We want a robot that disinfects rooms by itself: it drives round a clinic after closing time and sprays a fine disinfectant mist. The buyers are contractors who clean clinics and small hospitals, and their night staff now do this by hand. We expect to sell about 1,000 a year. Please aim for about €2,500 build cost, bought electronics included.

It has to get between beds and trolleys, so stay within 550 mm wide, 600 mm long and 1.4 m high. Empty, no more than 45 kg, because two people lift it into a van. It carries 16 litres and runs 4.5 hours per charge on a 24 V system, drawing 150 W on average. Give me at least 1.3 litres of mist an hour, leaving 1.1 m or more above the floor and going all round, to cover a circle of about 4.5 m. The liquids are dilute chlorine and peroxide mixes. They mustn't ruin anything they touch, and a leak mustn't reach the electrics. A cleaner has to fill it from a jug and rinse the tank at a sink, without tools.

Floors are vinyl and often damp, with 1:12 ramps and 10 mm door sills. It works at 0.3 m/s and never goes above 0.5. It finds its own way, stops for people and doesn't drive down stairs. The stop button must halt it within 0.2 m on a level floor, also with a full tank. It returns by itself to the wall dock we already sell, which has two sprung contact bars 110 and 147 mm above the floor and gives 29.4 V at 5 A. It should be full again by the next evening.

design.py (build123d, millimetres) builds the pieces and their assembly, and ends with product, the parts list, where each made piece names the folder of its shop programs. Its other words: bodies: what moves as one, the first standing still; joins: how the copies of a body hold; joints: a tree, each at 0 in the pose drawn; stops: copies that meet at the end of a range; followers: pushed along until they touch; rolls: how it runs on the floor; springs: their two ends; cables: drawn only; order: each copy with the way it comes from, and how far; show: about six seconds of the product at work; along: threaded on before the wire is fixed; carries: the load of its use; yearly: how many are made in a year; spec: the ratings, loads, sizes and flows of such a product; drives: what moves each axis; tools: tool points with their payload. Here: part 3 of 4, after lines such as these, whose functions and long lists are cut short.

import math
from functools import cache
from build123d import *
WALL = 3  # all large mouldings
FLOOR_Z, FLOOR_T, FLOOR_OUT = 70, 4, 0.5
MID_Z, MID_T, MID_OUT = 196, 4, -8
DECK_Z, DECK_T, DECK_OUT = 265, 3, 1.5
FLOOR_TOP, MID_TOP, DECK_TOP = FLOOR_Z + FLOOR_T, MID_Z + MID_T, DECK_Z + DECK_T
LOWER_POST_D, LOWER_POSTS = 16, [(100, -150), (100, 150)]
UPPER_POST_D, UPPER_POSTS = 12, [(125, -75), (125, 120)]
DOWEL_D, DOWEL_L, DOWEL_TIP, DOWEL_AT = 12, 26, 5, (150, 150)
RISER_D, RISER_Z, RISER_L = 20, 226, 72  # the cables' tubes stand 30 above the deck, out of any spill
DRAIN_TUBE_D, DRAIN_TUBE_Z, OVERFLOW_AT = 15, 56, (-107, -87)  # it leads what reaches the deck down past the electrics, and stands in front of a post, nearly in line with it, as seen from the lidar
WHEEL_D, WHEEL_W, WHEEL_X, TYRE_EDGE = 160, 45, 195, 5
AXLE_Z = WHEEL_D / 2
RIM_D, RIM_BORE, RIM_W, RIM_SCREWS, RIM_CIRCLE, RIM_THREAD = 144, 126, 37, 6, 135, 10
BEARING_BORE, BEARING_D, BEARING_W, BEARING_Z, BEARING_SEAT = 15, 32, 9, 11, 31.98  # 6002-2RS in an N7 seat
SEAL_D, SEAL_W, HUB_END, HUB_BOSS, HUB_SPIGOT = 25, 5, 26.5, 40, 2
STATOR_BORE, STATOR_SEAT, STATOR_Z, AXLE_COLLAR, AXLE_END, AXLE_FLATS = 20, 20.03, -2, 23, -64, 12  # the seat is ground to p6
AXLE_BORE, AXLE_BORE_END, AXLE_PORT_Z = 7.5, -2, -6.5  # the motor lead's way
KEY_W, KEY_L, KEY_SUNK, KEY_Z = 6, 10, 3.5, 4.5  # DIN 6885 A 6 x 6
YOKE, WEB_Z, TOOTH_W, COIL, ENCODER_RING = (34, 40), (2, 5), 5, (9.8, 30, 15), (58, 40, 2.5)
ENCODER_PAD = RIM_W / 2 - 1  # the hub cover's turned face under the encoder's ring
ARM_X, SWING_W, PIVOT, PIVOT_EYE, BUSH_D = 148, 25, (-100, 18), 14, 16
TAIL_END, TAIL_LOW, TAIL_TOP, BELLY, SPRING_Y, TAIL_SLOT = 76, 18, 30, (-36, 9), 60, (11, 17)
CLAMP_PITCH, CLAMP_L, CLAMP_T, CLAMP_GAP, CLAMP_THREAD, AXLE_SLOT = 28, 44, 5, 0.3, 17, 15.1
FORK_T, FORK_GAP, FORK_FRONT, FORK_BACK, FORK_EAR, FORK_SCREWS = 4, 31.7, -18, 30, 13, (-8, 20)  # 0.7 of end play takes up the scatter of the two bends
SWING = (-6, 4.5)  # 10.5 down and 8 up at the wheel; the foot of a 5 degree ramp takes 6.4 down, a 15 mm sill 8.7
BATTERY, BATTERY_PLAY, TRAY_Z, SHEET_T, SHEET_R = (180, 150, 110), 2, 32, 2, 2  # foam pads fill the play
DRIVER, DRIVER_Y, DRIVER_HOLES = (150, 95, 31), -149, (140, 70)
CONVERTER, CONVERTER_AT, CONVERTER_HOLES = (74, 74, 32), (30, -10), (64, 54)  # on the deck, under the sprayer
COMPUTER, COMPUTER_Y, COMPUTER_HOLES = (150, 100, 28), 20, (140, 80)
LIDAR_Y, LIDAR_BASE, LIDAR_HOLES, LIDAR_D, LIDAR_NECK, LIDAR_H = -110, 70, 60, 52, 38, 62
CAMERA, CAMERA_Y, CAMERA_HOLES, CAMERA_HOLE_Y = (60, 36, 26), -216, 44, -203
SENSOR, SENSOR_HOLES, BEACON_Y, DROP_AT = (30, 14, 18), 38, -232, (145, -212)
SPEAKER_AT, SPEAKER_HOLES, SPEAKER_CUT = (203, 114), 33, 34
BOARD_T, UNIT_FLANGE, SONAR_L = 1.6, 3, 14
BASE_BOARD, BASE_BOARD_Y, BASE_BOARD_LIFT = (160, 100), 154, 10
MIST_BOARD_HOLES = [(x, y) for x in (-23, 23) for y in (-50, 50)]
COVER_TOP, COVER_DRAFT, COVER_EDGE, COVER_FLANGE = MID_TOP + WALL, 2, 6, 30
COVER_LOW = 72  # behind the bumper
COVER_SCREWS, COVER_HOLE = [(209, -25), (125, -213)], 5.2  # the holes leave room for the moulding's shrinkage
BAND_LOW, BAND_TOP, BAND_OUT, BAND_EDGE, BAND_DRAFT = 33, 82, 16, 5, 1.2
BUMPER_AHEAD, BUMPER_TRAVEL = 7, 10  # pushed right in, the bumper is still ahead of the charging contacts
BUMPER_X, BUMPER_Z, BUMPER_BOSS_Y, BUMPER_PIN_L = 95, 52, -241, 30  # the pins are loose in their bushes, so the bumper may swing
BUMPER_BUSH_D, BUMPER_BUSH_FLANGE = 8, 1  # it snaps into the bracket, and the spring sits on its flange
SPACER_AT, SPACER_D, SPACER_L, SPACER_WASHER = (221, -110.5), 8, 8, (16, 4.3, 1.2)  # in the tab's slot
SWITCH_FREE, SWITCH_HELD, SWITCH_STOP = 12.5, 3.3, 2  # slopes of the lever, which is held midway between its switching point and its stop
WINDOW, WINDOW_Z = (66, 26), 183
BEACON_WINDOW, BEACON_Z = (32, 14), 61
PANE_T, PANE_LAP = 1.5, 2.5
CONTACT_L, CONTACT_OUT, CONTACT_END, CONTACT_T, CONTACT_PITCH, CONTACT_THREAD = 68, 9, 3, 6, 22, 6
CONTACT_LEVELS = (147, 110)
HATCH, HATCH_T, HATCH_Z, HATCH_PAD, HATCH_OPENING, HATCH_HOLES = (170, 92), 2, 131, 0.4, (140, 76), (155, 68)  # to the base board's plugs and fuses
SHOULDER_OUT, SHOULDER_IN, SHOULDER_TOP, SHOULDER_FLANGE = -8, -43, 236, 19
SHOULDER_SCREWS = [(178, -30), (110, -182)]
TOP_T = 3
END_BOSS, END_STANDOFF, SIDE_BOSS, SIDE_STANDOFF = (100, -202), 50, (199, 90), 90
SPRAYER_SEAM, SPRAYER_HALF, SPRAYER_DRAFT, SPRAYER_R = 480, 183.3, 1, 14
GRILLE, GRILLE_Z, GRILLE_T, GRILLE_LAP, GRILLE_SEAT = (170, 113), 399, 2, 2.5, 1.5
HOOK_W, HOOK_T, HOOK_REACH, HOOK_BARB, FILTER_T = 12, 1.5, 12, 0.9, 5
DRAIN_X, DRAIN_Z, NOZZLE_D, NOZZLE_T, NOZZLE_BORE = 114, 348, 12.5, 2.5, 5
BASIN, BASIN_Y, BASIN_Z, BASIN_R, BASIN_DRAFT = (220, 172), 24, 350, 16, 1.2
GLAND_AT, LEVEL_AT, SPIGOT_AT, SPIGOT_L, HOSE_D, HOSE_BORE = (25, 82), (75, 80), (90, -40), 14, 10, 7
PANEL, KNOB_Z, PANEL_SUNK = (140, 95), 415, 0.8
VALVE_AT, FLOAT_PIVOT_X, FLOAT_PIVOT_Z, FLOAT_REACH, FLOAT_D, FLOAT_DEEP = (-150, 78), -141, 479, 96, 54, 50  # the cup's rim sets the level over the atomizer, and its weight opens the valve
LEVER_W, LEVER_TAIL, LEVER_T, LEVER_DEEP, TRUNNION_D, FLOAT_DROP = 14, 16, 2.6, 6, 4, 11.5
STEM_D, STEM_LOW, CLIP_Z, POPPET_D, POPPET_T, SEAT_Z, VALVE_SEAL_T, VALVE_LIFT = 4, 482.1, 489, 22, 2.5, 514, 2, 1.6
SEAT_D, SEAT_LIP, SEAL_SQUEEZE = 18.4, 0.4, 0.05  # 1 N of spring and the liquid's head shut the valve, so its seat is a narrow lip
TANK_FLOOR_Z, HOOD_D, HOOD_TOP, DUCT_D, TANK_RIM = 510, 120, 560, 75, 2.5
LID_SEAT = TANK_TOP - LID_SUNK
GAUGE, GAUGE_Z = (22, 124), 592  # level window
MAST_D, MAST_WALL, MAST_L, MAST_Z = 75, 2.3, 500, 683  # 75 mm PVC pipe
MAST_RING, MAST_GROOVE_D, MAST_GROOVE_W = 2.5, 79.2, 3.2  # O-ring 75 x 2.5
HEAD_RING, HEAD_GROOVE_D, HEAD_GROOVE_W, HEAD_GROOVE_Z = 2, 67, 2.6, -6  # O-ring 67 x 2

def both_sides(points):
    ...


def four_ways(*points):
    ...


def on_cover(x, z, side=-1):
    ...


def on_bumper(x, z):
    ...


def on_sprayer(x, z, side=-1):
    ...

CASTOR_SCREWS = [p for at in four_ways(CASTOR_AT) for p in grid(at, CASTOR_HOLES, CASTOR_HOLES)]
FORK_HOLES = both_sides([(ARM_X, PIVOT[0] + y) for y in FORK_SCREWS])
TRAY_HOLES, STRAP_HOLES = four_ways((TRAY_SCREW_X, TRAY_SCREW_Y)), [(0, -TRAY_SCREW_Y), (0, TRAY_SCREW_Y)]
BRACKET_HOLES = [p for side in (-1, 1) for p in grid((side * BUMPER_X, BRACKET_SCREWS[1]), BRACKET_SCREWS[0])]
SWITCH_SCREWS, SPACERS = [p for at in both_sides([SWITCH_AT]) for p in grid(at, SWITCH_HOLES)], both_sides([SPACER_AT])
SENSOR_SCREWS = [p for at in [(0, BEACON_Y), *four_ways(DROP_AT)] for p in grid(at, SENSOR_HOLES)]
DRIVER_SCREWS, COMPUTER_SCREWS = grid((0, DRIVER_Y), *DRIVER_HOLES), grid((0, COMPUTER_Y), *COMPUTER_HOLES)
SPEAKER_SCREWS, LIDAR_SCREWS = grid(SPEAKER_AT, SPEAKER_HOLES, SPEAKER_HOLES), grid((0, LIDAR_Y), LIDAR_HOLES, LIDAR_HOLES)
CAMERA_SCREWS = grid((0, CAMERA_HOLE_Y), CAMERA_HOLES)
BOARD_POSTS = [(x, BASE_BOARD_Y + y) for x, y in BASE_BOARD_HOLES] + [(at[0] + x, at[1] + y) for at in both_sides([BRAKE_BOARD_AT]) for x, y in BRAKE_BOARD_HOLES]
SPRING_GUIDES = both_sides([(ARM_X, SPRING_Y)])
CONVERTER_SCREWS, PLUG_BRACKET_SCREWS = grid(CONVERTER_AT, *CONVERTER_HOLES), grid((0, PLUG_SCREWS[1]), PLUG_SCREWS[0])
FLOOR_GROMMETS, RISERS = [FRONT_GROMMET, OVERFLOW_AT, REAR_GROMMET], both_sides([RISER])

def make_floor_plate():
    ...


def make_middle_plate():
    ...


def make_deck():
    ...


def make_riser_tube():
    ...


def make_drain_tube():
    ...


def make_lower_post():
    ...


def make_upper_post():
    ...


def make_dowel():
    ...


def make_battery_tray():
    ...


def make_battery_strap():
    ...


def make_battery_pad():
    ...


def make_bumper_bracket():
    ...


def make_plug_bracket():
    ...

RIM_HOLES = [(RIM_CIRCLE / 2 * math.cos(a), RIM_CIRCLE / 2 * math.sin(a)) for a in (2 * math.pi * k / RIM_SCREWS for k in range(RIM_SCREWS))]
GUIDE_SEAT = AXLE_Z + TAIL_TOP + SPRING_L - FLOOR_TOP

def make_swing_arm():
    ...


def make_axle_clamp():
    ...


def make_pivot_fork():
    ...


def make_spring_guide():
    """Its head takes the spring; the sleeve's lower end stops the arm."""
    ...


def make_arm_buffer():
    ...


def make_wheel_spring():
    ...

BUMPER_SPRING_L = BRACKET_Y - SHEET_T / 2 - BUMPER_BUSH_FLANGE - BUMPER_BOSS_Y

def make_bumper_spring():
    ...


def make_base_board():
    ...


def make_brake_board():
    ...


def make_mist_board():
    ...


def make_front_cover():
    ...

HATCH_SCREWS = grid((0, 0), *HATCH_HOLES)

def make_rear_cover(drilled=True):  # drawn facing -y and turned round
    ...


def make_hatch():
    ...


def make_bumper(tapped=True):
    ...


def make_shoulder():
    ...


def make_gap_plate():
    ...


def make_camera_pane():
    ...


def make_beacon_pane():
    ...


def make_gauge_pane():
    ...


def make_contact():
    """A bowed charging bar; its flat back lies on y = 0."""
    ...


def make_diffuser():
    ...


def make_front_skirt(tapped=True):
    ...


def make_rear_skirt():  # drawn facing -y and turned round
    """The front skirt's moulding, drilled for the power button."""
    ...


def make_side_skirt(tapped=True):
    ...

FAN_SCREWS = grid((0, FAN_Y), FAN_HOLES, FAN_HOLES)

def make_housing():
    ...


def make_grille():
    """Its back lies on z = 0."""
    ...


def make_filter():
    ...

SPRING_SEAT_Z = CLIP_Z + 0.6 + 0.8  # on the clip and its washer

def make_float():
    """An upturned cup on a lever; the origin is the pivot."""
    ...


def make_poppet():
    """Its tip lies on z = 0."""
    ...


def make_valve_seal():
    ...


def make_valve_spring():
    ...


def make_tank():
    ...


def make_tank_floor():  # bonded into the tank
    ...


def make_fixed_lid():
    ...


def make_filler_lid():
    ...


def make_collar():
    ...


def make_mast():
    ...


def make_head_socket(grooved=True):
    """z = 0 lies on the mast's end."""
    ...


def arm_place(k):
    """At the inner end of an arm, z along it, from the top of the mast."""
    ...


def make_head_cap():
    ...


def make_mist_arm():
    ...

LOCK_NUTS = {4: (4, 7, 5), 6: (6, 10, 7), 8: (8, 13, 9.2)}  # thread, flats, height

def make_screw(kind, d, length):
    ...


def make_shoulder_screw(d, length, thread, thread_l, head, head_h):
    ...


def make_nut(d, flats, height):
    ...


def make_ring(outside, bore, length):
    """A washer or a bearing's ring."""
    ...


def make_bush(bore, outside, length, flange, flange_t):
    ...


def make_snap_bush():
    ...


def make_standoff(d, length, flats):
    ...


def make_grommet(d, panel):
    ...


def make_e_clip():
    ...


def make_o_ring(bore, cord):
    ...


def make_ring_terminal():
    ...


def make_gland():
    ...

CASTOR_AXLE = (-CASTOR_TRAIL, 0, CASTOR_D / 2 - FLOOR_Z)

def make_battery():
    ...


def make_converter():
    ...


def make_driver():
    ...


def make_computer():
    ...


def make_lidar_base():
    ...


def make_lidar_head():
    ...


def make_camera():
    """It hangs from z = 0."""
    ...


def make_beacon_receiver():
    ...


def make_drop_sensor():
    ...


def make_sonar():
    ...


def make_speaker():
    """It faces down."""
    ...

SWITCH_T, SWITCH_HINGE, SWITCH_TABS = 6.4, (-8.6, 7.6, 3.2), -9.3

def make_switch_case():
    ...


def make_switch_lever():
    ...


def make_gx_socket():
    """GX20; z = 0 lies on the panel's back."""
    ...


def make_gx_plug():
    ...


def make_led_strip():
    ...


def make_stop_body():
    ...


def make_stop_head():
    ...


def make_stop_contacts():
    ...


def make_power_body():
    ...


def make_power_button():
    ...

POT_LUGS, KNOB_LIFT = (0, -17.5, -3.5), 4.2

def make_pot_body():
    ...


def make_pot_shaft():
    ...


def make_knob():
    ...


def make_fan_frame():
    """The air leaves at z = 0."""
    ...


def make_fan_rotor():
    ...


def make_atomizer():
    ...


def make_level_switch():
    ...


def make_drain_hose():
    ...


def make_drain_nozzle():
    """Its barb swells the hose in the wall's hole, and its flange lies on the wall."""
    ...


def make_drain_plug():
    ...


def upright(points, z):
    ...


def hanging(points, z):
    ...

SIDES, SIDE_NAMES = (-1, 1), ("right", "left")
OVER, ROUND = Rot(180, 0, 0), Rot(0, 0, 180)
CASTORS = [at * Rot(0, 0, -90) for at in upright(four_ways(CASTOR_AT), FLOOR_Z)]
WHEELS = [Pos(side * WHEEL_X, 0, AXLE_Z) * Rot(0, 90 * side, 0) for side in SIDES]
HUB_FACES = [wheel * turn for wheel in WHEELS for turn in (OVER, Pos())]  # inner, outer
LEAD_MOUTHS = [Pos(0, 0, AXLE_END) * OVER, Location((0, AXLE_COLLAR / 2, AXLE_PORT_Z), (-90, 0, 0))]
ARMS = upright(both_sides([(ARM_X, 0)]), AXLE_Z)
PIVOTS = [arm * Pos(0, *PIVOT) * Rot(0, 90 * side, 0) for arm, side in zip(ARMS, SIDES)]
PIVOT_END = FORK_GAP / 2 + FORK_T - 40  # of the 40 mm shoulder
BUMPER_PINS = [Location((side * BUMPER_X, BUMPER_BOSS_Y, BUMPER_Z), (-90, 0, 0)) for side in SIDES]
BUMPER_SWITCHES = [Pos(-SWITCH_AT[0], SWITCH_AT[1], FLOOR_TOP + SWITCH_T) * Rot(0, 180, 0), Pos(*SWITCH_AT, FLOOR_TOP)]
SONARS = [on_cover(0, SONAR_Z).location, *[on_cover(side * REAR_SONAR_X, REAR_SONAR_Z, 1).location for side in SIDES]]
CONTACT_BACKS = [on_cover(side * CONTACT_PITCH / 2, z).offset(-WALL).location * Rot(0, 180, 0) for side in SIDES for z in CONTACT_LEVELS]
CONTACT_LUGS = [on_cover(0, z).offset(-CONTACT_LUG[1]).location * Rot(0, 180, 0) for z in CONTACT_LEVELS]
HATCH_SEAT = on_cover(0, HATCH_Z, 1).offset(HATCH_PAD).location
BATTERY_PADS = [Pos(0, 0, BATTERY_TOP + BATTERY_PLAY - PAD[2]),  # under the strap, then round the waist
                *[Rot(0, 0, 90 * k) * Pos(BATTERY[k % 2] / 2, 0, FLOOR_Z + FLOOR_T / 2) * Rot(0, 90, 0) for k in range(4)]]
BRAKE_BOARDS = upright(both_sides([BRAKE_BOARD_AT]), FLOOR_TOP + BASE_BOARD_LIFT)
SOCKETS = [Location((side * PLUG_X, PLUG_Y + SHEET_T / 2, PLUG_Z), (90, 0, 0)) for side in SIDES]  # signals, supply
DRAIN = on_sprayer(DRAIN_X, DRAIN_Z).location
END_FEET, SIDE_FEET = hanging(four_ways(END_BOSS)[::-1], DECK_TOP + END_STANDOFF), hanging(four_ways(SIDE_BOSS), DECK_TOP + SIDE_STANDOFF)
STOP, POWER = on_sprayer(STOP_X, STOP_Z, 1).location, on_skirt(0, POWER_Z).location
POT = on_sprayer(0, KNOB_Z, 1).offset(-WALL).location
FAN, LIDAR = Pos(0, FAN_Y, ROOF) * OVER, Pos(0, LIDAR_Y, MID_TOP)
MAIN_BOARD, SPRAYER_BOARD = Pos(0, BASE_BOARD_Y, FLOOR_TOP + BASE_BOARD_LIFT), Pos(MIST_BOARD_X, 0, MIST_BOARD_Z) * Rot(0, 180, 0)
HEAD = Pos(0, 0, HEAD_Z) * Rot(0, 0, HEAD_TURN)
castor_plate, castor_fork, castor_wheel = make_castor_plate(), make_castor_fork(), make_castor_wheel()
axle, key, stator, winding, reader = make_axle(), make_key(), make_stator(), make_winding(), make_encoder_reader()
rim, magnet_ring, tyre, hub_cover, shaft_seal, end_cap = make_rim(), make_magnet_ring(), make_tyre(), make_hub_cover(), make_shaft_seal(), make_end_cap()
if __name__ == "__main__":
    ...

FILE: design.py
    swing_arm, axle_clamp, pivot_fork, spring_guide, arm_buffer, wheel_spring = make_swing_arm(), make_axle_clamp(), make_pivot_fork(), make_spring_guide(), make_arm_buffer(), make_wheel_spring()
    bumper_bracket, bumper_spring, switch_case, switch_lever = make_bumper_bracket(), make_bumper_spring(), make_switch_case(), make_switch_lever()
    lower_post, upper_post, dowel, drop_sensor, sonar = make_lower_post(), make_upper_post(), make_dowel(), make_drop_sensor(), make_sonar()
    contact, ring_terminal, shoulder, diffuser, side_skirt, mist_arm = make_contact(), make_ring_terminal(), make_shoulder(), make_diffuser(), make_side_skirt(), make_mist_arm()
    battery_pad, brake_board, riser_tube, gx_socket, gx_plug = make_battery_pad(), make_brake_board(), make_riser_tube(), make_gx_socket(), make_gx_plug()
    assembly = Compound(children=[
        Pos(0, 0, FLOOR_Z) * make_floor_plate(),  # Floor plate-1
        *[at * castor_plate for at in CASTORS],  # Castor plate
        *[at * castor_fork for at in CASTORS],  # Castor fork
        *[at * Location(CASTOR_AXLE, (90, 0, 0)) * castor_wheel for at in CASTORS],  # Castor wheel
        *[at * make_screw("ISO7380", 6, 16) for at in hanging(CASTOR_SCREWS, FLOOR_Z - 2)],  # Castor screw
        *[at * make_nut(*LOCK_NUTS[6]) for at in upright(CASTOR_SCREWS, FLOOR_TOP)],  # Castor nut
        *[at * axle for at in WHEELS],  # Axle
        *[at * Pos(STATOR_SEAT / 2 - KEY_SUNK, 0, KEY_Z) * Rot(0, 90, 0) * key for at in WHEELS],  # Key
        *[at * mouth * make_bush(6.4, AXLE_BORE, 7.5, 8.6, 0.8) for at in WHEELS for mouth in LEAD_MOUTHS],  # Lead bush
        *[at * stator for at in WHEELS],  # Stator
        *[at * winding for at in WHEELS],  # Winding
        *[at * Pos(0, sum(ENCODER_RING[:2]) / 4, WEB_Z[0]) * reader for at in WHEELS],  # Encoder reader
        *[at * Pos(0, 0, -ENCODER_PAD) * make_ring(*ENCODER_RING) for at in WHEELS],  # Encoder ring
        *[at * Pos(0, 0, BEARING_Z) * make_ring(20.4, BEARING_BORE, BEARING_W) for at in HUB_FACES],  # Bearing inner ring
        *[at * Pos(0, 0, BEARING_Z) * make_ring(BEARING_D, 21, BEARING_W) for at in HUB_FACES],  # Bearing outer ring
        *[at * rim for at in WHEELS],  # Rim
        *[at * magnet_ring for at in WHEELS],  # Magnet ring
        *[at * tyre for at in WHEELS],  # Tyre
        *[at * hub_cover for at in HUB_FACES],  # Hub cover
        *[at * hole * make_screw("ISO7380", 4, 12) for at in HUB_FACES for hole in upright(RIM_HOLES, WHEEL_W / 2)],  # Hub screw
        *[at * Pos(0, 0, HUB_END - SEAL_W) * shaft_seal for at in HUB_FACES[::2]],  # Shaft seal
        *[at * Pos(0, 0, HUB_END - SEAL_W) * end_cap for at in WHEELS],  # End cap
        *[at * swing_arm for at in ARMS],  # Swing arm
        *[at * Pos(0, 0, -AXLE_FLATS / 2 - CLAMP_T) * axle_clamp for at in ARMS],  # Axle clamp
        *[at * Pos(0, end * CLAMP_PITCH / 2, -AXLE_FLATS / 2 - CLAMP_T) * OVER * make_screw("ISO4762", 5, 20) for at in ARMS for end in SIDES],  # Clamp screw
        *[at * turn * Pos(0, 0, SWING_W / 2) * make_bush(10, BUSH_D, 10, 22, 3) for at in PIVOTS for turn in (OVER, Pos())],  # Pivot bush
        *[at * pivot_fork for at in upright(both_sides([(ARM_X, PIVOT[0])]), FLOOR_TOP)],  # Pivot fork
        *[at * make_screw("ISO7380", 6, 16) for at in upright(FORK_HOLES, FLOOR_TOP + FORK_T)],  # Fork screw
        *[at * make_nut(*LOCK_NUTS[6]) for at in hanging(FORK_HOLES, FLOOR_Z)],  # Fork nut
        *[at * Pos(0, 0, PIVOT_END) * make_shoulder_screw(10, 40, 8, 13, 16, 7) for at in PIVOTS],  # Pivot screw
        *[at * Pos(0, 0, PIVOT_END) * OVER * make_ring(16, 8.4, 1.6) for at in PIVOTS],  # Pivot washer
        *[at * Pos(0, 0, PIVOT_END - 1.6) * OVER * make_nut(*LOCK_NUTS[8]) for at in PIVOTS],  # Pivot nut
        *[at * spring_guide for at in upright(SPRING_GUIDES, FLOOR_TOP)],  # Spring guide
        *[at * arm_buffer for at in upright(SPRING_GUIDES, FLOOR_TOP)],  # Arm buffer
        *[at * wheel_spring for at in upright(SPRING_GUIDES, AXLE_Z + TAIL_TOP)],  # Wheel spring
        *[at * make_screw("ISO7380", 6, 16) for at in hanging(SPRING_GUIDES, FLOOR_Z)],  # Guide screw
        make_battery_tray(),  # Battery tray-1
        *[at * make_screw("ISO7380", 4, 6) for at in hanging(TRAY_HOLES, FLOOR_Z - SHEET_T)],  # Tray screw
        Pos(0, 0, TRAY_Z + SHEET_T) * make_battery(),  # Battery-1
        *[at * battery_pad for at in BATTERY_PADS],  # Battery pad
        make_battery_strap(),  # Battery strap-1
        *[at * make_screw("ISO7380", 4, 6) for at in upright(STRAP_HOLES, FLOOR_TOP + SHEET_T)],  # Strap screw
        Pos(0, DRIVER_Y, FLOOR_TOP) * make_driver(),  # Motor driver-1
        *[at * make_screw("ISO7380", 4, 8) for at in upright(DRIVER_SCREWS, FLOOR_TOP + UNIT_FLANGE)],  # Driver screw
        *[at * make_standoff(3, BASE_BOARD_LIFT, 5.5) for at in upright(BOARD_POSTS, FLOOR_TOP)],  # Board standoff
        MAIN_BOARD * make_base_board(),  # Base board-1
        *[at * brake_board for at in BRAKE_BOARDS],  # Brake board
        *[at * make_screw("ISO7045", 3, 6) for at in upright(BOARD_POSTS, FLOOR_TOP + BASE_BOARD_LIFT + BOARD_T)],  # Board screw
        Pos(*SPEAKER_AT, FLOOR_TOP) * make_speaker(),  # Speaker-1
        *[at * make_screw("ISO7045", 3, 6) for at in upright(SPEAKER_SCREWS, FLOOR_TOP + 1)],  # Speaker screw
        Pos(0, BEACON_Y, FLOOR_Z) * make_beacon_receiver(),  # Beacon receiver-1
        *[at * drop_sensor for at in upright(four_ways(DROP_AT), FLOOR_Z)],  # Drop sensor
        *[at * make_screw("ISO7045", 3, 6) for at in hanging(SENSOR_SCREWS, FLOOR_Z - 2)],  # Sensor screw
        *[at * switch_case for at in BUMPER_SWITCHES],  # Bumper switch
        *[at * switch_lever for at in BUMPER_SWITCHES],  # Switch lever
        *[at * make_screw("ISO7045", 2, 10) for at in upright(SWITCH_SCREWS, FLOOR_TOP + SWITCH_T)],  # Switch screw
        *[at * make_grommet(DRAIN_TUBE_D, FLOOR_T) for at in upright(FLOOR_GROMMETS, FLOOR_TOP)],  # Floor grommet
        *[Pos(side * BUMPER_X, 0) * bumper_bracket for side in SIDES],  # Bumper bracket
        *[at * make_screw("ISO7380", 4, 6) for at in hanging(BRACKET_HOLES, FLOOR_Z - SHEET_T)],  # Bracket screw
        *[at * Location((0, 0, BUMPER_SPRING_L + BUMPER_BUSH_FLANGE), (180, 0, 0)) * make_snap_bush() for at in BUMPER_PINS],  # Bumper bush
        *[at * bumper_spring for at in BUMPER_PINS],  # Bumper spring
        *[at * make_shoulder_screw(6, BUMPER_PIN_L, 5, 9.5, 10, 4.5) for at in BUMPER_PINS],  # Bumper pin
        make_bumper(),  # Bumper-1
        on_bumper(0, BEACON_Z).offset(-PANE_T).location * make_beacon_pane(),  # Beacon pane-1
        *[at * make_ring(SPACER_D, 4.3, SPACER_L) for at in upright(SPACERS, FLOOR_TOP)],  # Tab spacer
        *[at * make_ring(*SPACER_WASHER) for at in upright(SPACERS, FLOOR_TOP + SPACER_L)],  # Tab washer
        *[at * make_screw("ISO7380", 4, 16) for at in upright(SPACERS, FLOOR_TOP + SPACER_L + SPACER_WASHER[2])],  # Tab screw
        *[at * lower_post for at in upright(both_sides(LOWER_POSTS), FLOOR_TOP)],  # Lower post
        *[at * make_screw("ISO7380", 6, 16) for at in hanging(both_sides(LOWER_POSTS), FLOOR_Z) + upright(both_sides(LOWER_POSTS), MID_TOP)],  # Lower post screw
        Pos(0, 0, MID_Z) * make_middle_plate(),  # Middle plate-1
        *[at * upper_post for at in upright(both_sides(UPPER_POSTS), MID_TOP)],  # Upper post
        *[at * make_screw("ISO7380", 6, 16) for at in hanging(both_sides(UPPER_POSTS), MID_Z) + upright(both_sides(UPPER_POSTS), DECK_TOP)],  # Upper post screw
        Pos(0, COMPUTER_Y, MID_TOP) * make_computer(),  # Computer-1
        *[at * make_screw("ISO7380", 4, 8) for at in upright(COMPUTER_SCREWS, MID_TOP + UNIT_FLANGE)],  # Computer screw
        LIDAR * make_lidar_base(),  # Lidar base-1
        LIDAR * make_lidar_head(),  # Lidar head-1
        *[at * make_screw("ISO7045", 3, 8) for at in upright(LIDAR_SCREWS, MID_TOP + UNIT_FLANGE)],  # Lidar screw
        Pos(0, CAMERA_Y, MID_Z) * make_camera(),  # Camera-1
        *[at * make_screw("ISO7045", 3, 8) for at in upright(CAMERA_SCREWS, MID_TOP)],  # Camera screw
        make_front_cover(),  # Front cover-1
        ROUND * make_rear_cover(),  # Rear cover-1
        *[at * make_screw("ISO7380", 4, 8) for at in upright(four_ways(*COVER_SCREWS), COVER_TOP)],  # Cover screw
        on_cover(0, WINDOW_Z).offset(-PANE_T).location * make_camera_pane(),  # Camera pane-1
        *[at * sonar for at in SONARS],  # Sonar
        *[on_cover(0, z).location * Rot(90, 0, 0) * Pos(0, 0, -CONTACT_T / 2) * contact for z in CONTACT_LEVELS],  # Charging contact
        *[at * make_screw("ISO7045", 3, 8) for at in CONTACT_BACKS],  # Contact screw
        *[at * ring_terminal for at in CONTACT_LUGS],  # Ring terminal
        *[at * Pos(0, 0, 0.8) * make_ring(7, 3.2, 0.5) for at in CONTACT_LUGS],  # Terminal washer
        *[at * Pos(0, 0, 1.3) * make_screw("ISO7045", 3, 6) for at in CONTACT_LUGS],  # Terminal screw
        *[HATCH_SEAT * at * make_ring(4, 3, -4) for at in upright(HATCH_SCREWS, 0)],  # Hatch insert
        HATCH_SEAT * make_hatch(),  # Hatch-1
        *[HATCH_SEAT * at * make_screw("ISO7045", 3, 6) for at in upright(HATCH_SCREWS, HATCH_T)],  # Hatch screw
        *[turn * shoulder for turn in (Pos(), ROUND)],  # Shoulder
        Pos(0, 0, SHOULDER_TOP - TOP_T) * make_gap_plate(),  # Gap plate-1
        *[at * make_screw("ISO7380", 4, 40) for at in upright(four_ways(*SHOULDER_SCREWS), SHOULDER_TOP)],  # Shoulder screw
        *[at * make_grommet(RISER_D, DECK_T) for z in (SHOULDER_TOP, DECK_TOP) for at in upright(RISERS, z)],  # Riser grommet
        Pos(0, 0, DECK_Z) * make_deck(),  # Deck-1
        *[at * riser_tube for at in upright(RISERS, RISER_Z)],  # Riser tube
        Pos(*OVERFLOW_AT, DRAIN_TUBE_Z) * make_drain_tube(),  # Drain tube-1
        *[at * dowel for at in upright(four_ways(DOWEL_AT), DECK_TOP)],  # Dowel
        *[at * make_screw("ISO7380", 6, 16) for at in hanging(four_ways(DOWEL_AT), DECK_Z)],  # Dowel screw
        Pos(*CONVERTER_AT, DECK_TOP) * make_converter(),  # Converter-1
        *[at * make_screw("ISO7380", 4, 12) for at in hanging(CONVERTER_SCREWS, DECK_Z)],  # Converter screw
        *[at * make_nut(*LOCK_NUTS[4]) for at in upright(CONVERTER_SCREWS, DECK_TOP + UNIT_FLANGE)],  # Converter nut
        make_plug_bracket(),  # Plug bracket-1
        *[at * make_screw("ISO7380", 4, 12) for at in hanging(PLUG_BRACKET_SCREWS, DECK_Z)],  # Plug bracket screw
        *[at * make_nut(*LOCK_NUTS[4]) for at in upright(PLUG_BRACKET_SCREWS, DECK_TOP + SHEET_T)],  # Plug bracket nut
        SOCKETS[0] * gx_socket,  # Signal socket-1
        SOCKETS[1] * gx_socket,  # Supply socket-1
        *[at * Pos(0, 0, SHEET_T) * make_nut(20, 23, 2) for at in SOCKETS],  # Socket nut
        SOCKETS[0] * gx_plug,  # Signal plug-1
        SOCKETS[1] * gx_plug,  # Supply plug-1
        Pos(0, 0, DECK_TOP) * make_led_strip(),  # LED strip-1
        *[turn * diffuser for turn in (Pos(), ROUND)],  # Diffuser
        make_front_skirt(),  # Front skirt-1
        ROUND * make_rear_skirt(),  # Rear skirt-1
        *[turn * side_skirt for turn in (ROUND, Pos())],  # Side skirt
        *[at * make_standoff(4, END_STANDOFF, 7) for at in END_FEET],  # End standoff
        *[at * make_standoff(4, SIDE_STANDOFF, 7) for at in SIDE_FEET],  # Side standoff
        *[at * make_screw("ISO7380", 4, 10) for at in hanging(four_ways(END_BOSS, SIDE_BOSS), DECK_Z)],  # Skirt screw

        STOP * make_stop_body(),  # Stop button-1
        STOP * make_stop_head(),  # Stop head-1
        STOP * Pos(0, 0, -WALL - 6) * make_ring(29, 22, 6),  # Stop nut-1
        STOP * make_stop_contacts(),  # Stop contacts-1
        POWER * make_power_body(),  # Power switch-1
        POWER * make_power_button(),  # Power button-1
        POWER * Pos(0, 0, -WALL - 3) * make_nut(22, 25, 3),  # Power nut-1
        make_housing(),  # Sprayer housing-1
        on_sprayer(0, GRILLE_Z).offset(-GRILLE_SEAT).location * make_grille(),  # Grille-1
        on_sprayer(0, GRILLE_Z).offset(-GRILLE_SEAT - FILTER_T).location * make_filter(),  # Filter-1
        FAN * make_fan_frame(),  # Fan frame-1
        FAN * make_fan_rotor(),  # Fan rotor-1
        *[at * make_screw("TAPPING", 5, 10) for at in upright(FAN_SCREWS, SPRAYER_SEAM)],  # Fan screw
        Pos(0, 0, BASIN_Z) * make_atomizer(),  # Atomizer-1
        Pos(*GLAND_AT, BASIN_Z) * make_gland(),  # Gland-1
        Pos(*GLAND_AT, BASIN_Z - WALL - 5) * make_nut(12, 17, 5),  # Gland nut-1
        Pos(*LEVEL_AT, BASIN_Z) * make_level_switch(),  # Level switch-1
        Pos(*LEVEL_AT, BASIN_Z - WALL - 4) * make_nut(8, 13, 4),  # Level nut-1
        make_drain_hose(),  # Drain hose-1
        Pos(*SPIGOT_AT, BASIN_Z - WALL - 10) * make_ring(HOSE_D + 1.2, HOSE_D, 6),  # Hose clip-1
        DRAIN * make_drain_nozzle(),  # Drain nozzle-1
        DRAIN * Pos(0, 0, NOZZLE_T) * make_drain_plug(),  # Drain plug-1
        SPRAYER_BOARD * make_mist_board(),  # Mist board-1
        *[SPRAYER_BOARD * at * make_screw("TAPPING", 2.9, 9.5) for at in upright(MIST_BOARD_HOLES, BOARD_T)],  # Mist board screw
        POT * make_pot_body(),  # Potentiometer-1
        POT * make_pot_shaft(),  # Potentiometer shaft-1
        POT * Pos(0, 0, WALL - PANEL_SUNK) * make_nut(7, 10, 2.5),  # Potentiometer nut-1
        POT * Pos(0, 0, KNOB_LIFT) * make_knob(),  # Knob-1
        Pos(FLOAT_PIVOT_X, VALVE_AT[1], FLOAT_PIVOT_Z) * make_float(),  # Float-1
        make_tank(),  # Tank-1
        make_tank_floor(),  # Tank floor-1
        on_sprayer(0, GAUGE_Z, 1).offset(-PANE_T).location * make_gauge_pane(),  # Gauge pane-1
        Pos(*VALVE_AT, STEM_LOW) * make_poppet(),  # Poppet-1
        Pos(*VALVE_AT, SEAT_Z - SEAL_SQUEEZE) * make_valve_seal(),  # Valve seal-1
        Pos(*VALVE_AT, SPRING_SEAT_Z) * make_valve_spring(),  # Valve spring-1
        Pos(*VALVE_AT, CLIP_Z + 0.6) * make_ring(9, 4.3, 0.8),  # Valve washer-1
        Pos(*VALVE_AT, CLIP_Z) * make_e_clip(),  # Valve clip-1
        Pos(0, 0, LID_SEAT) * make_fixed_lid(),  # Fixed lid-1
        Pos(0, 0, LID_SEAT) * make_filler_lid(),  # Filler lid-1
        Pos(0, 0, LID_SEAT - MAST_GROOVE_W / 2) * make_o_ring(MAST_D, MAST_RING),  # Mast seal-1
        Pos(0, 0, LID_SEAT) * make_collar(),  # Collar-1
        Pos(0, 0, MAST_Z) * make_mast(),  # Mast-1
        HEAD * make_head_socket(),  # Head socket-1
        HEAD * Pos(0, 0, HEAD_GROOVE_Z) * make_o_ring(HEAD_GROOVE_D, HEAD_RING),  # Head seal-1
        HEAD * make_head_cap(),  # Head cap-1
        *[HEAD * arm_place(k) * mist_arm for k in range(4)],  # Mist arm
    ])


# ---------------------------------------------------------------- product


def made(name, material, finish, **more):
    return {name: {"folder": name.lower().replace(" ", "_"), "material": material, "finish": finish, **more}}


def standard(size, *names, **more):
    return {name: {"bought": size, **more} for name in names}


def unit(sold_as, *parts, **more):
    """The parts of a bought unit: name, material, finish, grams and any threads."""
    return {name: {"bought": sold_as, "material": material, "finish": finish, "grams": grams, **({"threads": threads} if threads else {}), **more} for name, material, finish, grams, *threads in parts}


def thread(male, d, pitch, start, end, at=(0, 0)):
    return {"male": male, "d": d, "pitch": pitch, "from": [*at, start], "to": [*at, end]}


def standoff(name, d, pitch, length, flats, grams):
    threads = thread(True, d, pitch, 0, -2 * d), thread(False, d, pitch, length, length - 2 * d)
    return unit(f"brass hexagon standoff, male-female, M{d} x {length}, {flats} across flats", (name, "brass", "brass", grams, *threads))


def copies(name, *numbers):
    return [f"{name}-{n}" for n in numbers]


def batch(name, size, k=1):
    """The k-th run of so many copies."""
    return copies(name, *range(size * (k - 1) + 1, size * k + 1))


def numbered(k, *names):
    return [f"{name}-{k}" for name in names]


def point(place, *at):
    return [round(v, 2) for v in (place * Pos(*at or (0, 0, 0))).position]


def along(place, way=(0, 0, 1)):
    return [round(v, 5) for v in (place * Pos(*way)).position - place.position]


def joint(name, kind, on, place, axis=(0, 0, 1), at=(0, 0, 0), **more):
    return {"name": name, "type": kind, "on": on, "moves": name, "at": point(place, *at), "axis": along(place, axis), **more}


def put(names, way=None, travel=60, **more):
    return {"put": [names] if isinstance(names, str) else names, **({"from": list(way), "travel": travel} if way else {}), **more}


def group(name, *steps):
    return {"group": name, "steps": list(steps)}


UP, DOWN, FRONT, BACK = (0, 0, 1), (0, 0, -1), (0, -1, 0), (0, 1, 0)
WHITE, BLACK, ZINC = "white plastic", "black plastic", "zinc steel"
A4 = {"material": "stainless steel 316", "finish": "stainless steel"}

PIECES = {
    **made("Floor plate", "mild steel S235", "black paint"), **made("Middle plate", "mild steel S235", "black paint"), **made("Deck", "mild steel S235", "black paint"),
    **made("Lower post", "free-cutting steel 11SMnPb30", ZINC), **made("Upper post", "free-cutting steel 11SMnPb30", "blackened steel"), **made("Dowel", "free-cutting steel 11SMnPb30", ZINC),
    **made("Battery tray", "galvanised steel DX51D", ZINC), **made("Battery strap", "galvanised steel DX51D", ZINC), **made("Battery pad", "foam", "black foam"),
    **made("Bumper bracket", "galvanised steel DX51D", ZINC), **made("Bumper spring", "stainless steel 304", "stainless steel"),
    **made("Axle", "steel C45", "blackened steel"), **made("Rim", "mild steel S235", ZINC), **made("Hub cover", "aluminium 6061-T6", "aluminium"), **made("Tyre", "rubber NR", "dark grey rubber"),
    **made("Swing arm", "aluminium 6061-T6", "aluminium"), **made("Axle clamp", "mild steel S235", ZINC), **made("Pivot fork", "mild steel S235", ZINC),
    **made("Spring guide", "free-cutting steel 11SMnPb30", ZINC), **made("Arm buffer", "rubber NBR", "black rubber"), **made("Wheel spring", "spring steel", "blackened steel"),
    **made("Base board", "FR4", "green"), **made("Brake board", "FR4", "green"), **made("Mist board", "FR4", "green"),
    **made("Plug bracket", "galvanised steel DX51D", ZINC), **made("Riser tube", "PVC", BLACK), **made("Drain tube", "PVC", BLACK), **made("Hatch", "ABS", WHITE),
    **made("Front cover", "ABS", WHITE), **made("Rear cover", "ABS", WHITE), **made("Bumper", "ABS", WHITE), **made("Shoulder", "ABS", WHITE), **made("Gap plate", "ABS", BLACK),
    **made("Camera pane", "acrylic", "#101014 plastic"), **made("Beacon pane", "acrylic", "#50586a plastic"), **made("Gauge pane", "acrylic", "clear"), **made("Charging contact", "brass C260", "nickel"),
    **made("Diffuser", "acrylic", "#3c46ff plastic"), **made("Front skirt", "ABS", WHITE), **made("Rear skirt", "ABS", WHITE), **made("Side skirt", "ABS", WHITE),
    **made("Sprayer housing", "ABS", WHITE), **made("Grille", "ABS", WHITE), **made("Filter", "foam", "black foam"), **made("Float", "PP", WHITE),
    **made("Poppet", "PVC", WHITE), **made("Valve seal", "silicone", "red rubber"), **made("Valve spring", "stainless steel 304", "stainless steel"),
    **made("Tank", "ABS", WHITE), **made("Tank floor", "ABS", WHITE), **made("Fixed lid", "ABS", "glossy black plastic"), **made("Filler lid", "ABS", "glossy black plastic"), **made("Collar", "ABS", WHITE),
    **made("Mast", "PVC", WHITE), **made("Head socket", "ABS", WHITE), **made("Head cap", "ABS", WHITE), **made("Mist arm", "ABS", WHITE),
    **standard("ISO7040 M6", "Castor nut", "Fork nut"), **standard("ISO10511 M4", "Converter nut", "Plug bracket nut"),
    **standard("ISO7380 M6x16", "Castor screw", "Fork screw", "Guide screw", "Lower post screw", "Upper post screw", "Dowel screw"),
    **standard("ISO7380 M4x6", "Tray screw", "Strap screw", "Bracket screw"), **standard("ISO4762 M5x20", "Clamp screw"),
    **standard("ISO7380 M4x8", "Driver screw", "Computer screw", "Cover screw"), **standard("ISO7380 M4x10", "Skirt screw"), **standard("ISO7380 M4x12", "Hub screw", "Converter screw", "Plug bracket screw"),
    **standard("ISO7380 M4x16", "Tab screw"), **standard("ISO7380 M4x40", "Shoulder screw"), **standard("DIN137 M3", "Terminal washer"), **standard("INSERT M3x4", "Hatch insert"),
    **standard("ISO7045 M3x6", "Board screw", "Speaker screw", "Sensor screw", "Terminal screw", "Hatch screw"), **standard("ISO7045 M3x8", "Lidar screw", "Camera screw", "Contact screw"), **standard("ISO7045 M2x10", "Switch screw"),
    **standard("ISO7089 M8", "Pivot washer"), **standard("ISO7040 M8", "Pivot nut"),
    **standard("TAPPING 2.9x9.5", "Mist board screw", **A4), **standard("ISO7089 M4", "Valve washer", **A4), **standard("DIN6799 3.2", "Valve clip", **A4),
    **standard("BEARING 6002", "Bearing inner ring", "Bearing outer ring"), **standard("ORING 75x2.5", "Mast seal"),
    **standard("ORING 67x2", "Head seal"),
    **standoff("Board standoff", 3, 0.5, BASE_BOARD_LIFT, 5.5, 2.2), **standoff("End standoff", 4, 0.7, END_STANDOFF, 7, 18), **standoff("Side standoff", 4, 0.7, SIDE_STANDOFF, 7, 32),
    **unit("shoulder screw 10 x 40, M8, ISO 7379, 12.9", ("Pivot screw", "alloy steel 12.9", "blackened steel", 39, thread(True, 8, 1.25, -2.8, -13))),
    **unit("shoulder screw 6 x 30, M5, ISO 7379, 12.9", ("Bumper pin", "alloy steel 12.9", "blackened steel", 10.4, thread(True, 5, 0.8, -2.4, -9.5))),
    **unit("self-tapping fan screw 5 x 10, stainless", ("Fan screw", "stainless steel 304", "stainless steel", 1.8, thread(True, 5, -1.6, 0, -10))),
    **unit("flanged sintered bush 10 x 16 x 10, flange 22 x 3", ("Pivot bush", "sintered bronze", "bronze", 11.6)),
    **unit("nylon snap bush, bore 6.4, for an 8 mm hole in a 2 mm panel, flange 12", ("Bumper bush", "PA6", WHITE, 0.2), flexible=True),
    **unit("aluminium round spacer M4 x 8, plain, outside 8", ("Tab spacer", "aluminium", "aluminium", 0.8)), **unit("large or penny washer M4, 16 x 1.2, zinc steel", ("Tab washer", ZINC, ZINC, 1.8)),
    **unit("round keyed panel socket M20 x 1, reverse type with 2 female contacts, 10 A", ("Supply socket", "zinc alloy, nickel plated", "nickel", 19, thread(True, 20, 1, 0, 13))),
    **unit("round keyed panel socket M20 x 1, reverse type with 7 female contacts, 5 A", ("Signal socket", "zinc alloy, nickel plated", "nickel", 19, thread(True, 20, 1, 0, 13))),
    **unit("panel nut M20 x 1, 23 across flats, 2 thick, sold with its socket", ("Socket nut", "brass", "nickel", 2.4, thread(False, 20, 1, 0, 2))),
    **unit("round keyed cable plug with M20 x 1 ring, reverse type with 2 pins, 10 A", ("Supply plug", "zinc alloy, nickel plated", "nickel", 41, thread(False, 20, 1, 4.5, 13))),
    **unit("round keyed cable plug with M20 x 1 ring, reverse type with 7 pins, 5 A", ("Signal plug", "zinc alloy, nickel plated", "nickel", 41, thread(False, 20, 1, 4.5, 13))),
    **unit("parallel key DIN6885 A 6 x 6 x 10, steel C45", ("Key", "steel C45", "steel", 2.5)),
    **unit("rotary shaft seal 15 x 25 x 5, type A, nbr", ("Shaft seal", "rubber NBR", "black rubber", 3)), **unit("sealing end cap 25 x 5, nbr", ("End cap", "rubber NBR", "black rubber", 4)),
    **unit("rubber grommet 15 x 20 x 23 for a 4 mm panel", ("Floor grommet", "rubber", "black rubber", 2.3), flexible=True),
    **unit("rubber grommet 20 x 25 x 28 for a 3 mm panel", ("Riser grommet", "rubber", "black rubber", 2.7), flexible=True),
    **unit("insulated ring terminal M3 for 1.5 mm2, 16 long", ("Ring terminal", "copper, tinned", "blue plastic", 0.7)),
    **unit("cable gland M12 x 1.5, PP, with EPDM seal and lock nut, IP68, for 3 to 6.5 mm", ("Gland", "PP", "grey plastic", 4, thread(True, 12, 1.5, 0, -8)), ("Gland nut", "PP", "grey plastic", 1, thread(False, 12, 1.5, 0, 5))),
    **unit("swivel castor 70 high, plate 60 x 60, non-marking rubber wheel 50 x 20, 40 kg", ("Castor plate", ZINC, ZINC, 86), ("Castor fork", ZINC, ZINC, 93), ("Castor wheel", "rubber", "grey", 33)),
    **unit("frameless outer-rotor motor 126 x 22, 27 slots, 30 poles, 24 V 100 W, 4.7 N m, with Hall sensors and thermistor",
           ("Stator", "electrical steel", "steel", 880), ("Winding", "copper", "copper", 380), ("Magnet ring", "NdFeB", "nickel", 180)),
    **unit("nylon cable bush 6.4 x 7.5 x 7.5, flanged", ("Lead bush", "PA6", WHITE, 0.1)),
    **unit("magnetic encoder reader, 4096 lines, 5 V", ("Encoder reader", "PA6", BLACK, 4)), **unit("magnetic encoder pole ring 58 x 40 x 2.5", ("Encoder ring", "ferrite", "dark grey", 13)),
    **unit("lithium-ion battery 7S8P 25.2 V 40 Ah, with protection board, 30 A cut-out and thermistor", ("Battery", "PVC", "blue plastic", 4600)),
    **unit("dual hub servo driver 24 V, 2 x 15 A, 30 A peak, RS-485", ("Motor driver", "aluminium", "black anodised aluminium", 430)),
    **unit("DC-DC stabiliser, 18 to 36 V in, 24 V 6 A out, potted, 74 x 74 x 32", ("Converter", "aluminium", "aluminium", 280)),
    **unit("fanless navigation computer 12 V 15 W, with gyroscope, Wi-Fi and audio amplifier", ("Computer", "aluminium", "black anodised aluminium", 480)),
    **unit("360 degree time-of-flight lidar, 20 m, 10 Hz, USB 5 V 2.5 W, with its motor", ("Lidar base", "PC", BLACK, 110), ("Lidar head", "PC", BLACK, 50)),
    **unit("depth camera, USB 5 V 2.5 W", ("Camera", "aluminium", "black anodised aluminium", 70, *[thread(False, 3, 0.5, 0, -7, (x, y - CAMERA_Y)) for x, y in CAMERA_SCREWS])),
    **unit("infrared dock beacon receiver, 5 V", ("Beacon receiver", "ABS", BLACK, 8)), **unit("infrared drop sensor, 5 V", ("Drop sensor", "ABS", BLACK, 8)),
    **unit("ultrasonic distance sensor 12 mm, 5 V, sealed", ("Sonar", "aluminium", "grey plastic", 4)),
    **unit("voice loudspeaker 40 x 40 x 19, 8 ohm, 3 W", ("Speaker", ZINC, ZINC, 44)),
    **unit("lever microswitch 20 x 10 x 6.4, changeover, 5 A", ("Bumper switch", "PBT", BLACK, 1.6), ("Switch lever", "stainless steel 301", "stainless steel", 0.15)),
    **unit("side-bending LED strip 6 x 12, blue, 24 V 7 W, self-adhesive", ("LED strip", "silicone", "#3c46ff plastic", 120)),
    **unit("emergency stop button, 22 mm hole in a 3 mm panel, 40 mm head, twist release, 2 NC 10 A", ("Stop button", "PA6", BLACK, 14, thread(True, 22, 1.5, -0.5, -13)), ("Stop head", "PA6", "red plastic", 14),
           ("Stop nut", "PA6", "grey plastic", 4, thread(False, 22, 1.5, 0, 6)), ("Stop contacts", "PA6", "grey plastic", 28)),
    **unit("latching power push button, 22 mm hole in a 3 mm panel, 5 A, lit 24 V", ("Power switch", "stainless steel 304", "stainless steel", 29, thread(True, 22, 1, 0, -16)),
           ("Power button", "stainless steel 304", "stainless steel", 4.8), ("Power nut", "brass", "nickel", 5, thread(False, 22, 1, 0, 3))),
    **unit("panel potentiometer 16 mm, 10k linear, 6 mm D shaft, M7 bush with nut", ("Potentiometer", ZINC, ZINC, 6.5, thread(True, 7, 0.75, 1, 7)), ("Potentiometer shaft", "aluminium", "aluminium", 1.6),
           ("Potentiometer nut", "brass", "nickel", 0.8, thread(False, 7, 0.75, 0, 2.5))),
    **unit("fluted push-on knob 40 x 20 for a 6 mm D shaft", ("Knob", "ABS", BLACK, 9)),
    **unit("axial fan with brushless motor, 92 x 92 x 25, 24 V 3 W, 87 m3/h, moisture-proof", ("Fan frame", "PBT-GF30", BLACK, 50), ("Fan rotor", "PBT-GF30", "dark grey plastic", 34)),
    **unit("submersible ultrasonic atomizer, 4 discs, 1.7 MHz, 24 V 100 W, 1.5 L/h, with 55 C cut-out", ("Atomizer", "stainless steel 316", "stainless steel", 1100)),
    **unit("float level switch M8, PP, reed contact, with seal and nut", ("Level switch", "PP", WHITE, 12, thread(True, 8, 1.25, 0, -12)), ("Level nut", "PP", WHITE, 0.5, thread(False, 8, 1.25, 0, 4))),
    **unit("silicone hose 7 x 10", ("Drain hose", "silicone", "white rubber", 14)),
    **unit("flanged drain nozzle for 7 mm hose, with tabbed stopper", ("Drain nozzle", "PP", BLACK, 0.6), ("Drain plug", "silicone", "black rubber", 0.5)),
    **unit("stepless hose clamp 10 mm, 6 wide, stainless", ("Hose clip", "stainless steel 304", "stainless steel", 1)),
}

BODIES, JOINTS, JOINS, STOPS, SPRINGS, DRIVES, WHEEL_ORDER = {"frame": ["Floor plate-1"]}, [], [], [], [], [], []
for k, (side, name) in enumerate(zip(SIDES, SIDE_NAMES), 1):
    arm, wheel, outward, inward, x = f"{name} arm", f"{name} wheel", (side, 0, 0), (-side, 0, 0), side * ARM_X
    inner, outer = [numbered(n, "Bearing inner ring", "Bearing outer ring", "Hub cover") for n in (2 * k - 1, 2 * k)]
    bushes = batch("Pivot bush", 2, k)
    BODIES[arm] = [*numbered(k, "Swing arm", "Axle", "Key", "Stator", "Winding", "Encoder reader", "Axle clamp"), *batch("Clamp screw", 2, k), *batch("Lead bush", 2, k), *bushes, inner[0], outer[0]]
    BODIES[wheel] = [*numbered(k, "Rim", "Magnet ring", "Tyre", "Encoder ring", "Shaft seal", "End cap"), *batch("Hub screw", 2 * RIM_SCREWS, k), *inner[1:], *outer[1:]]
    BODIES[f"{name} switch"] = [f"Switch lever-{k}"]
    JOINTS += [joint(arm, "hinge", "frame", Pos(x, PIVOT[0], AXLE_Z + PIVOT[1]), (1, 0, 0), range=list(SWING)),
               joint(wheel, "hinge", arm, Pos(side * WHEEL_X, 0, AXLE_Z), (1, 0, 0)),
               joint(f"{name} switch", "hinge", "frame", BUMPER_SWITCHES[k - 1], DOWN, SWITCH_HINGE, range=[SWITCH_HELD - SWITCH_FREE, SWITCH_HELD - SWITCH_STOP])]
    # The stator is pressed up to the axle's collar, 0.03 tight, over its key. Bearings, bushes and seals are drawn at their seats' size
    JOINS += [[f"Stator-{k}", f"Axle-{k}", "press"], [f"Encoder reader-{k}", f"Stator-{k}", "glue"], [f"Encoder ring-{k}", inner[2], "glue"], [f"Magnet ring-{k}", f"Rim-{k}", "glue"], [f"Tyre-{k}", f"Rim-{k}", "glue"],
              [f"Shaft seal-{k}", inner[2], "press"], [f"End cap-{k}", outer[2], "press"], *[[bush, f"Swing arm-{k}", "press"] for bush in bushes],
              *[pair for ring, race, cover in (inner, outer) for pair in ([ring, f"Axle-{k}", "press"], [race, cover, "press"])],
              *[[bush, f"Axle-{k}", "press"] for bush in batch("Lead bush", 2, k)], [f"Arm buffer-{k}", "Floor plate-1", "glue"], [f"Bumper bush-{k}", f"Bumper bracket-{k}", "snap"],
              [f"Riser tube-{k}", f"Riser grommet-{k + 2}", "press"], [f"Floor grommet-{k}", "Floor plate-1", "snap"]]
    STOPS += [{"joint": arm, "at": at, "between": numbered(k, "Swing arm", other)} for at, other in zip(SWING, ("Arm buffer", "Spring guide"))]
    SPRINGS += [{"copy": f"Wheel spring-{k}", "from": [arm, [x, SPRING_Y, AXLE_Z + TAIL_TOP]], "to": ["frame", [x, SPRING_Y, FLOOR_TOP + GUIDE_SEAT]]},
                {"copy": f"Bumper spring-{k}", "from": ["bumper", point(BUMPER_PINS[k - 1])], "to": ["frame", point(BUMPER_PINS[k - 1], 0, 0, BUMPER_SPRING_L)]}]
    DRIVES += [{"joint": wheel, "by": numbered(k, "Stator", "Magnet ring"), "rated": 4.7, "peak": 8.1, "speed": 1080, "brake": False}]
    WHEEL_ORDER += [
        group(f"{name} rotor", put(f"Rim-{k}"), put(f"Magnet ring-{k}", outward), put(f"Tyre-{k}", outward)),
        group(f"{name} inner cover", put(inner[2]), put(f"Encoder ring-{k}", outward), put(f"Shaft seal-{k}", inward)),
        group(f"{name} stator", put(numbered(k, "Stator", "Winding")), put(f"Encoder reader-{k}", inward)),
        group(f"{name} hub", put(f"Axle-{k}"), put(f"Lead bush-{2 * k - 1}", inward), put(f"Lead bush-{2 * k}", BACK), put(f"Key-{k}", (0, 0, -side)),
              put(f"@{name} stator", outward), put(inner[:2], inward, 80), put(outer[:2], outward), put(f"@{name} inner cover", inward, 80),
              put(f"@{name} rotor", outward), put(batch("Hub screw", RIM_SCREWS, 2 * k - 1), inward), put(outer[2], outward), put(batch("Hub screw", RIM_SCREWS, 2 * k), outward), put(f"End cap-{k}", outward)),
        group(f"{name} drive", put(f"Swing arm-{k}"), put(bushes[0], inward), put(bushes[1], outward), put(f"@{name} hub", outward), put(f"Axle clamp-{k}", DOWN), put(batch("Clamp screw", 2, k), DOWN)),
        put(f"@{name} drive", UP, 120), put(f"Pivot screw-{k}", outward, 120), put(f"Pivot washer-{k}", inward, 30), put(f"Pivot nut-{k}", inward, 30),
    ]
for k, place in enumerate(CASTORS, 1):
    BODIES |= {f"swivel {k}": [f"Castor fork-{k}"], f"castor {k}": [f"Castor wheel-{k}"]}
    JOINTS += [joint(f"swivel {k}", "hinge", "frame", place), joint(f"castor {k}", "hinge", f"swivel {k}", place, BACK, CASTOR_AXLE)]

BODIES |= {"bumper": ["Bumper-1", "Beacon pane-1", *batch("Bumper pin", 2)], "lidar": ["Lidar head-1"], "fan": ["Fan rotor-1"], "float": ["Float-1"],
           "valve": numbered(1, "Poppet", "Valve seal", "Valve washer", "Valve clip"), "knob": ["Potentiometer shaft-1", "Knob-1"], "stop": ["Stop head-1"], "power": ["Power button-1"]}
JOINTS += [
    joint("bumper", "slide", "frame", Pos(0, BUMPER_BOSS_Y, BUMPER_Z), BACK, range=[0, BUMPER_TRAVEL]),
    joint("lidar", "hinge", "frame", LIDAR, at=(0, 0, LIDAR_NECK)), joint("fan", "hinge", "frame", FAN),
    joint("float", "hinge", "frame", Pos(FLOAT_PIVOT_X, VALVE_AT[1], FLOAT_PIVOT_Z), BACK, range=[0, FLOAT_DROP], holds_by="load"),
    joint("valve", "slide", "frame", Pos(*VALVE_AT, TANK_FLOOR_Z), range=[0, VALVE_LIFT]),
    joint("knob", "hinge", "frame", POT, DOWN, range=[-150, 150]), joint("stop", "slide", "frame", STOP, DOWN, range=[0, 5]), joint("power", "slide", "frame", POWER, DOWN, range=[0, 3]),
]
JOINS += [
    ["Battery pad-1", "Battery strap-1", "glue"], *[[name, "Battery-1", "glue"] for name in batch("Battery pad", 5)[1:]], ["Beacon pane-1", "Bumper-1", "glue"], ["Camera pane-1", "Front cover-1", "glue"], ["Gauge pane-1", "Tank-1", "glue"],
    ["Sonar-1", "Front cover-1", "glue"], ["Sonar-2", "Rear cover-1", "glue"], ["Sonar-3", "Rear cover-1", "glue"], *[[name, "Rear cover-1", "press"] for name in batch("Hatch insert", 4)],
    *[[f"Riser grommet-{k}", "Gap plate-1" if k < 3 else "Deck-1", "snap"] for k in range(1, 5)],
    *[[name, "Deck-1", "glue"] for name in ("LED strip-1", "Diffuser-1", "Diffuser-2", "Drain tube-1")],
    ["Floor grommet-3", "Floor plate-1", "snap"], ["Sprayer housing-1", "Deck-1", "rests"], ["Grille-1", "Sprayer housing-1", "snap"], ["Filter-1", "Grille-1", "press"], ["Atomizer-1", "Sprayer housing-1", "rests"],
    ["Drain hose-1", "Sprayer housing-1", "press"], ["Hose clip-1", "Drain hose-1", "clamp"], ["Drain nozzle-1", "Drain hose-1", "press"],
    ["Knob-1", "Potentiometer shaft-1", "press"], ["Valve seal-1", "Poppet-1", "press"],
    # The tank's seam, 26 deep and 0.5 wide, is filled with methacrylate adhesive and leak-tested; other "glue" between ABS pieces is solvent cement
    ["Tank floor-1", "Tank-1", "glue"], ["Tank floor-1", "Sprayer housing-1", "rests"], ["Fixed lid-1", "Tank-1", "glue"], ["Filler lid-1", "Tank-1", "rests"], ["Collar-1", "Tank-1", "glue"], ["Mast-1", "Mast seal-1", "press"],
    ["Head seal-1", "Mast-1", "press"], ["Head cap-1", "Head socket-1", "weld"], *[[name, "Head cap-1", "glue"] for name in batch("Mist arm", 4)],
]

# Screws in tapped metal get medium threadlocker; those in plastic, in inserts and on terminals get none. Fasteners of the valve and the mist board are A4 stainless.
# The drain tube and every screw through the deck are set in sealant. The deck's leads are plugged in through the hatch, the sprayer's through the grille's window.
ORDER = [
    put("Floor plate-1"), put(batch("Floor grommet", 3), UP),
    *[put(numbered(k, "Castor plate", "Castor fork", "Castor wheel"), DOWN) for k in range(1, 5)], put(batch("Castor screw", 16), DOWN, 90), put(batch("Castor nut", 16), UP),
    put(batch("Pivot fork", 2), UP), put(batch("Fork screw", 4), UP), put(batch("Fork nut", 4), DOWN, 80), put(batch("Arm buffer", 2), UP),
    *WHEEL_ORDER,
    put(batch("Wheel spring", 2), UP, 80), put(batch("Spring guide", 2), UP, 120), put(batch("Guide screw", 2), DOWN, 80),
    put(["Beacon receiver-1", *batch("Drop sensor", 4)], DOWN), put(batch("Sensor screw", 10), DOWN),
    *[step for k in (1, 2) for step in (group(f"bracket {k}", put(f"Bumper bracket-{k}"), put(f"Bumper bush-{k}", FRONT)), put(f"@bracket {k}", DOWN))], put(batch("Bracket screw", 4), DOWN),
    group("bumper", put("Bumper-1"), put("Beacon pane-1", FRONT)),
    put(batch("Bumper spring", 2), FRONT), put("@bumper", FRONT, 280), put(batch("Bumper pin", 2), path=[[0, 42, 0], [0, 0, -60]]),
    put(batch("Tab spacer", 2), UP), put(batch("Tab washer", 2), UP), put(batch("Tab screw", 2), UP),
    *[put(numbered(k, "Bumper switch", "Switch lever"), UP) for k in (1, 2)], put(batch("Switch screw", 4), UP),
    group("strap", put("Battery strap-1"), put("Battery pad-1", DOWN, 90)), put("@strap", UP, 100), put(batch("Strap screw", 2), UP, 100),
    group("cells", put("Battery-1"), *[put(f"Battery pad-{k}", along(place)) for k, place in enumerate(BATTERY_PADS[1:], 2)]),
    group("pack", put("Battery tray-1"), put("@cells", UP, 140)), put("@pack", DOWN, 160), put(batch("Tray screw", 4), DOWN, 80),
    put(["Motor driver-1", "Speaker-1"], UP), put(batch("Driver screw", 4) + batch("Speaker screw", 4), UP),
    put(batch("Board standoff", len(BOARD_POSTS)), UP), put(["Base board-1", *batch("Brake board", 2)], UP), put(batch("Board screw", len(BOARD_POSTS)), UP),
    put(batch("Lower post", 4), UP), put(batch("Lower post screw", 4), DOWN, 80),
    group("middle", put("Middle plate-1"), put(batch("Upper post", 4), UP), put(batch("Upper post screw", 4), DOWN), put("Camera-1", DOWN), put(batch("Camera screw", 2), UP),
          put("Computer-1", UP), put(batch("Computer screw", 4), UP), put(["Lidar base-1", "Lidar head-1"], UP), put(batch("Lidar screw", 4), UP, 80)),
    put("@middle", UP), put(batch("Lower post screw", 4, 2), UP, 80),
    group("front", put("Front cover-1"), put(["Camera pane-1", "Sonar-1", *batch("Charging contact", 2)], along(SONARS[0])), put(batch("Contact screw", 4), along(CONTACT_BACKS[0])),
          *[put(batch(name, 2), along(CONTACT_BACKS[0])) for name in ("Ring terminal", "Terminal washer", "Terminal screw")]),
    group("rear", put("Rear cover-1"), put([*copies("Sonar", 2, 3), *batch("Hatch insert", 4)], along(HATCH_SEAT))),
    put("@front", path=[[0, 0, BAND_TOP + 2 - COVER_LOW], [0, -280, 0]]), put("@rear", BACK, 260), put(batch("Cover screw", 8), UP, 80),
    put(batch("Shoulder", 2), UP, 80), group("gap", put("Gap plate-1"), put(batch("Riser grommet", 2), UP)), put("@gap", UP), put(batch("Shoulder screw", 8), UP, 80),
    group("front skirt", put("Front skirt-1"), put(batch("End standoff", 2), DOWN)),
    group("rear skirt", put("Rear skirt-1"), put(batch("End standoff", 2, 2), DOWN), put(["Power switch-1", "Power button-1"], along(POWER)), put("Power nut-1", along(POWER, DOWN))),
    *[group(f"side skirt {k}", put(f"Side skirt-{k}"), put(copies("Side standoff", k, k + 2), DOWN, 100)) for k in (1, 2)],
    group("deck", put("Deck-1"), put(batch("Riser grommet", 2, 2), UP), put(batch("Dowel", 4), UP), put(batch("Dowel screw", 4), DOWN), put("LED strip-1", UP), put("Diffuser-1", UP), put("Diffuser-2", UP),
          put("Converter-1", UP), put(batch("Converter screw", 4), DOWN), put(batch("Converter nut", 4), UP),
          put("Plug bracket-1", UP), put(batch("Plug bracket screw", 2), DOWN), put(batch("Plug bracket nut", 2), UP), put(["Signal socket-1", "Supply socket-1"], BACK), put(batch("Socket nut", 2), FRONT),
          *[put(f"@{name}", UP) for name in ("front skirt", "rear skirt", "side skirt 1", "side skirt 2")], put(batch("Skirt screw", 8), DOWN)),
    put("@deck", UP), put(batch("Upper post screw", 4, 2), UP, 140), put(batch("Riser tube", 2), UP, 160), put("Drain tube-1", UP, 330),
    put("Hatch-1", along(HATCH_SEAT)), put(batch("Hatch screw", 4), along(HATCH_SEAT)),
    group("inlet", put("Grille-1"), put("Filter-1", BACK)),
    group("sprayer", put("Sprayer housing-1"), put(["Fan frame-1", "Fan rotor-1"], DOWN, 220), put(batch("Fan screw", 4), UP), put("Mist board-1", DOWN, 220), put(batch("Mist board screw", 4), DOWN, 220),
          put(["Gland-1", "Level switch-1"], UP, 160), put(["Gland nut-1", "Level nut-1"], DOWN, 100), put("Atomizer-1", UP, 160), put("Drain hose-1", in_place="threaded"), put("Hose clip-1", in_place="threaded"), put(["Drain nozzle-1", "Drain plug-1"], along(DRAIN)),
          put(["Stop button-1", "Stop head-1"], along(STOP)), *[put(name, path=[along(STOP, (0, 0, -12)), [0, 0, -220]]) for name in ("Stop nut-1", "Stop contacts-1")],
          put(["Potentiometer-1", "Potentiometer shaft-1"], path=[along(POT, (0, 0, -30)), [0, 0, -170]]), put("Potentiometer nut-1", along(POT)), put("Knob-1", along(POT)),
          put("Float-1", UP, 90)),
    put("@sprayer", UP, 140), put(["Signal plug-1", "Supply plug-1"], FRONT, 140), put("@inlet", along(on_sprayer(0, GRILLE_Z).location)),
    group("poppet", put("Poppet-1"), put("Valve seal-1", DOWN)),
    group("tank floor", put("Tank floor-1"), put("@poppet", UP), put("Valve spring-1", DOWN), put("Valve washer-1", DOWN), put("Valve clip-1", path=[[-12, 0, 0], [0, 0, -30]])),
    group("tank", put("Tank-1"), put("Gauge pane-1", BACK), put("@tank floor", DOWN, 220), put("Mast seal-1", UP), put("Collar-1", UP), put("Fixed lid-1", UP)),
    put("@tank", UP), put("Filler lid-1", UP), put("Mast-1", UP),
    group("head", put("Head socket-1"), put("Head seal-1", DOWN), put("Head cap-1", UP), *[put(f"Mist arm-{k + 1}", along(HEAD * arm_place(k))) for k in range(4)]),
    put("@head", UP),
]
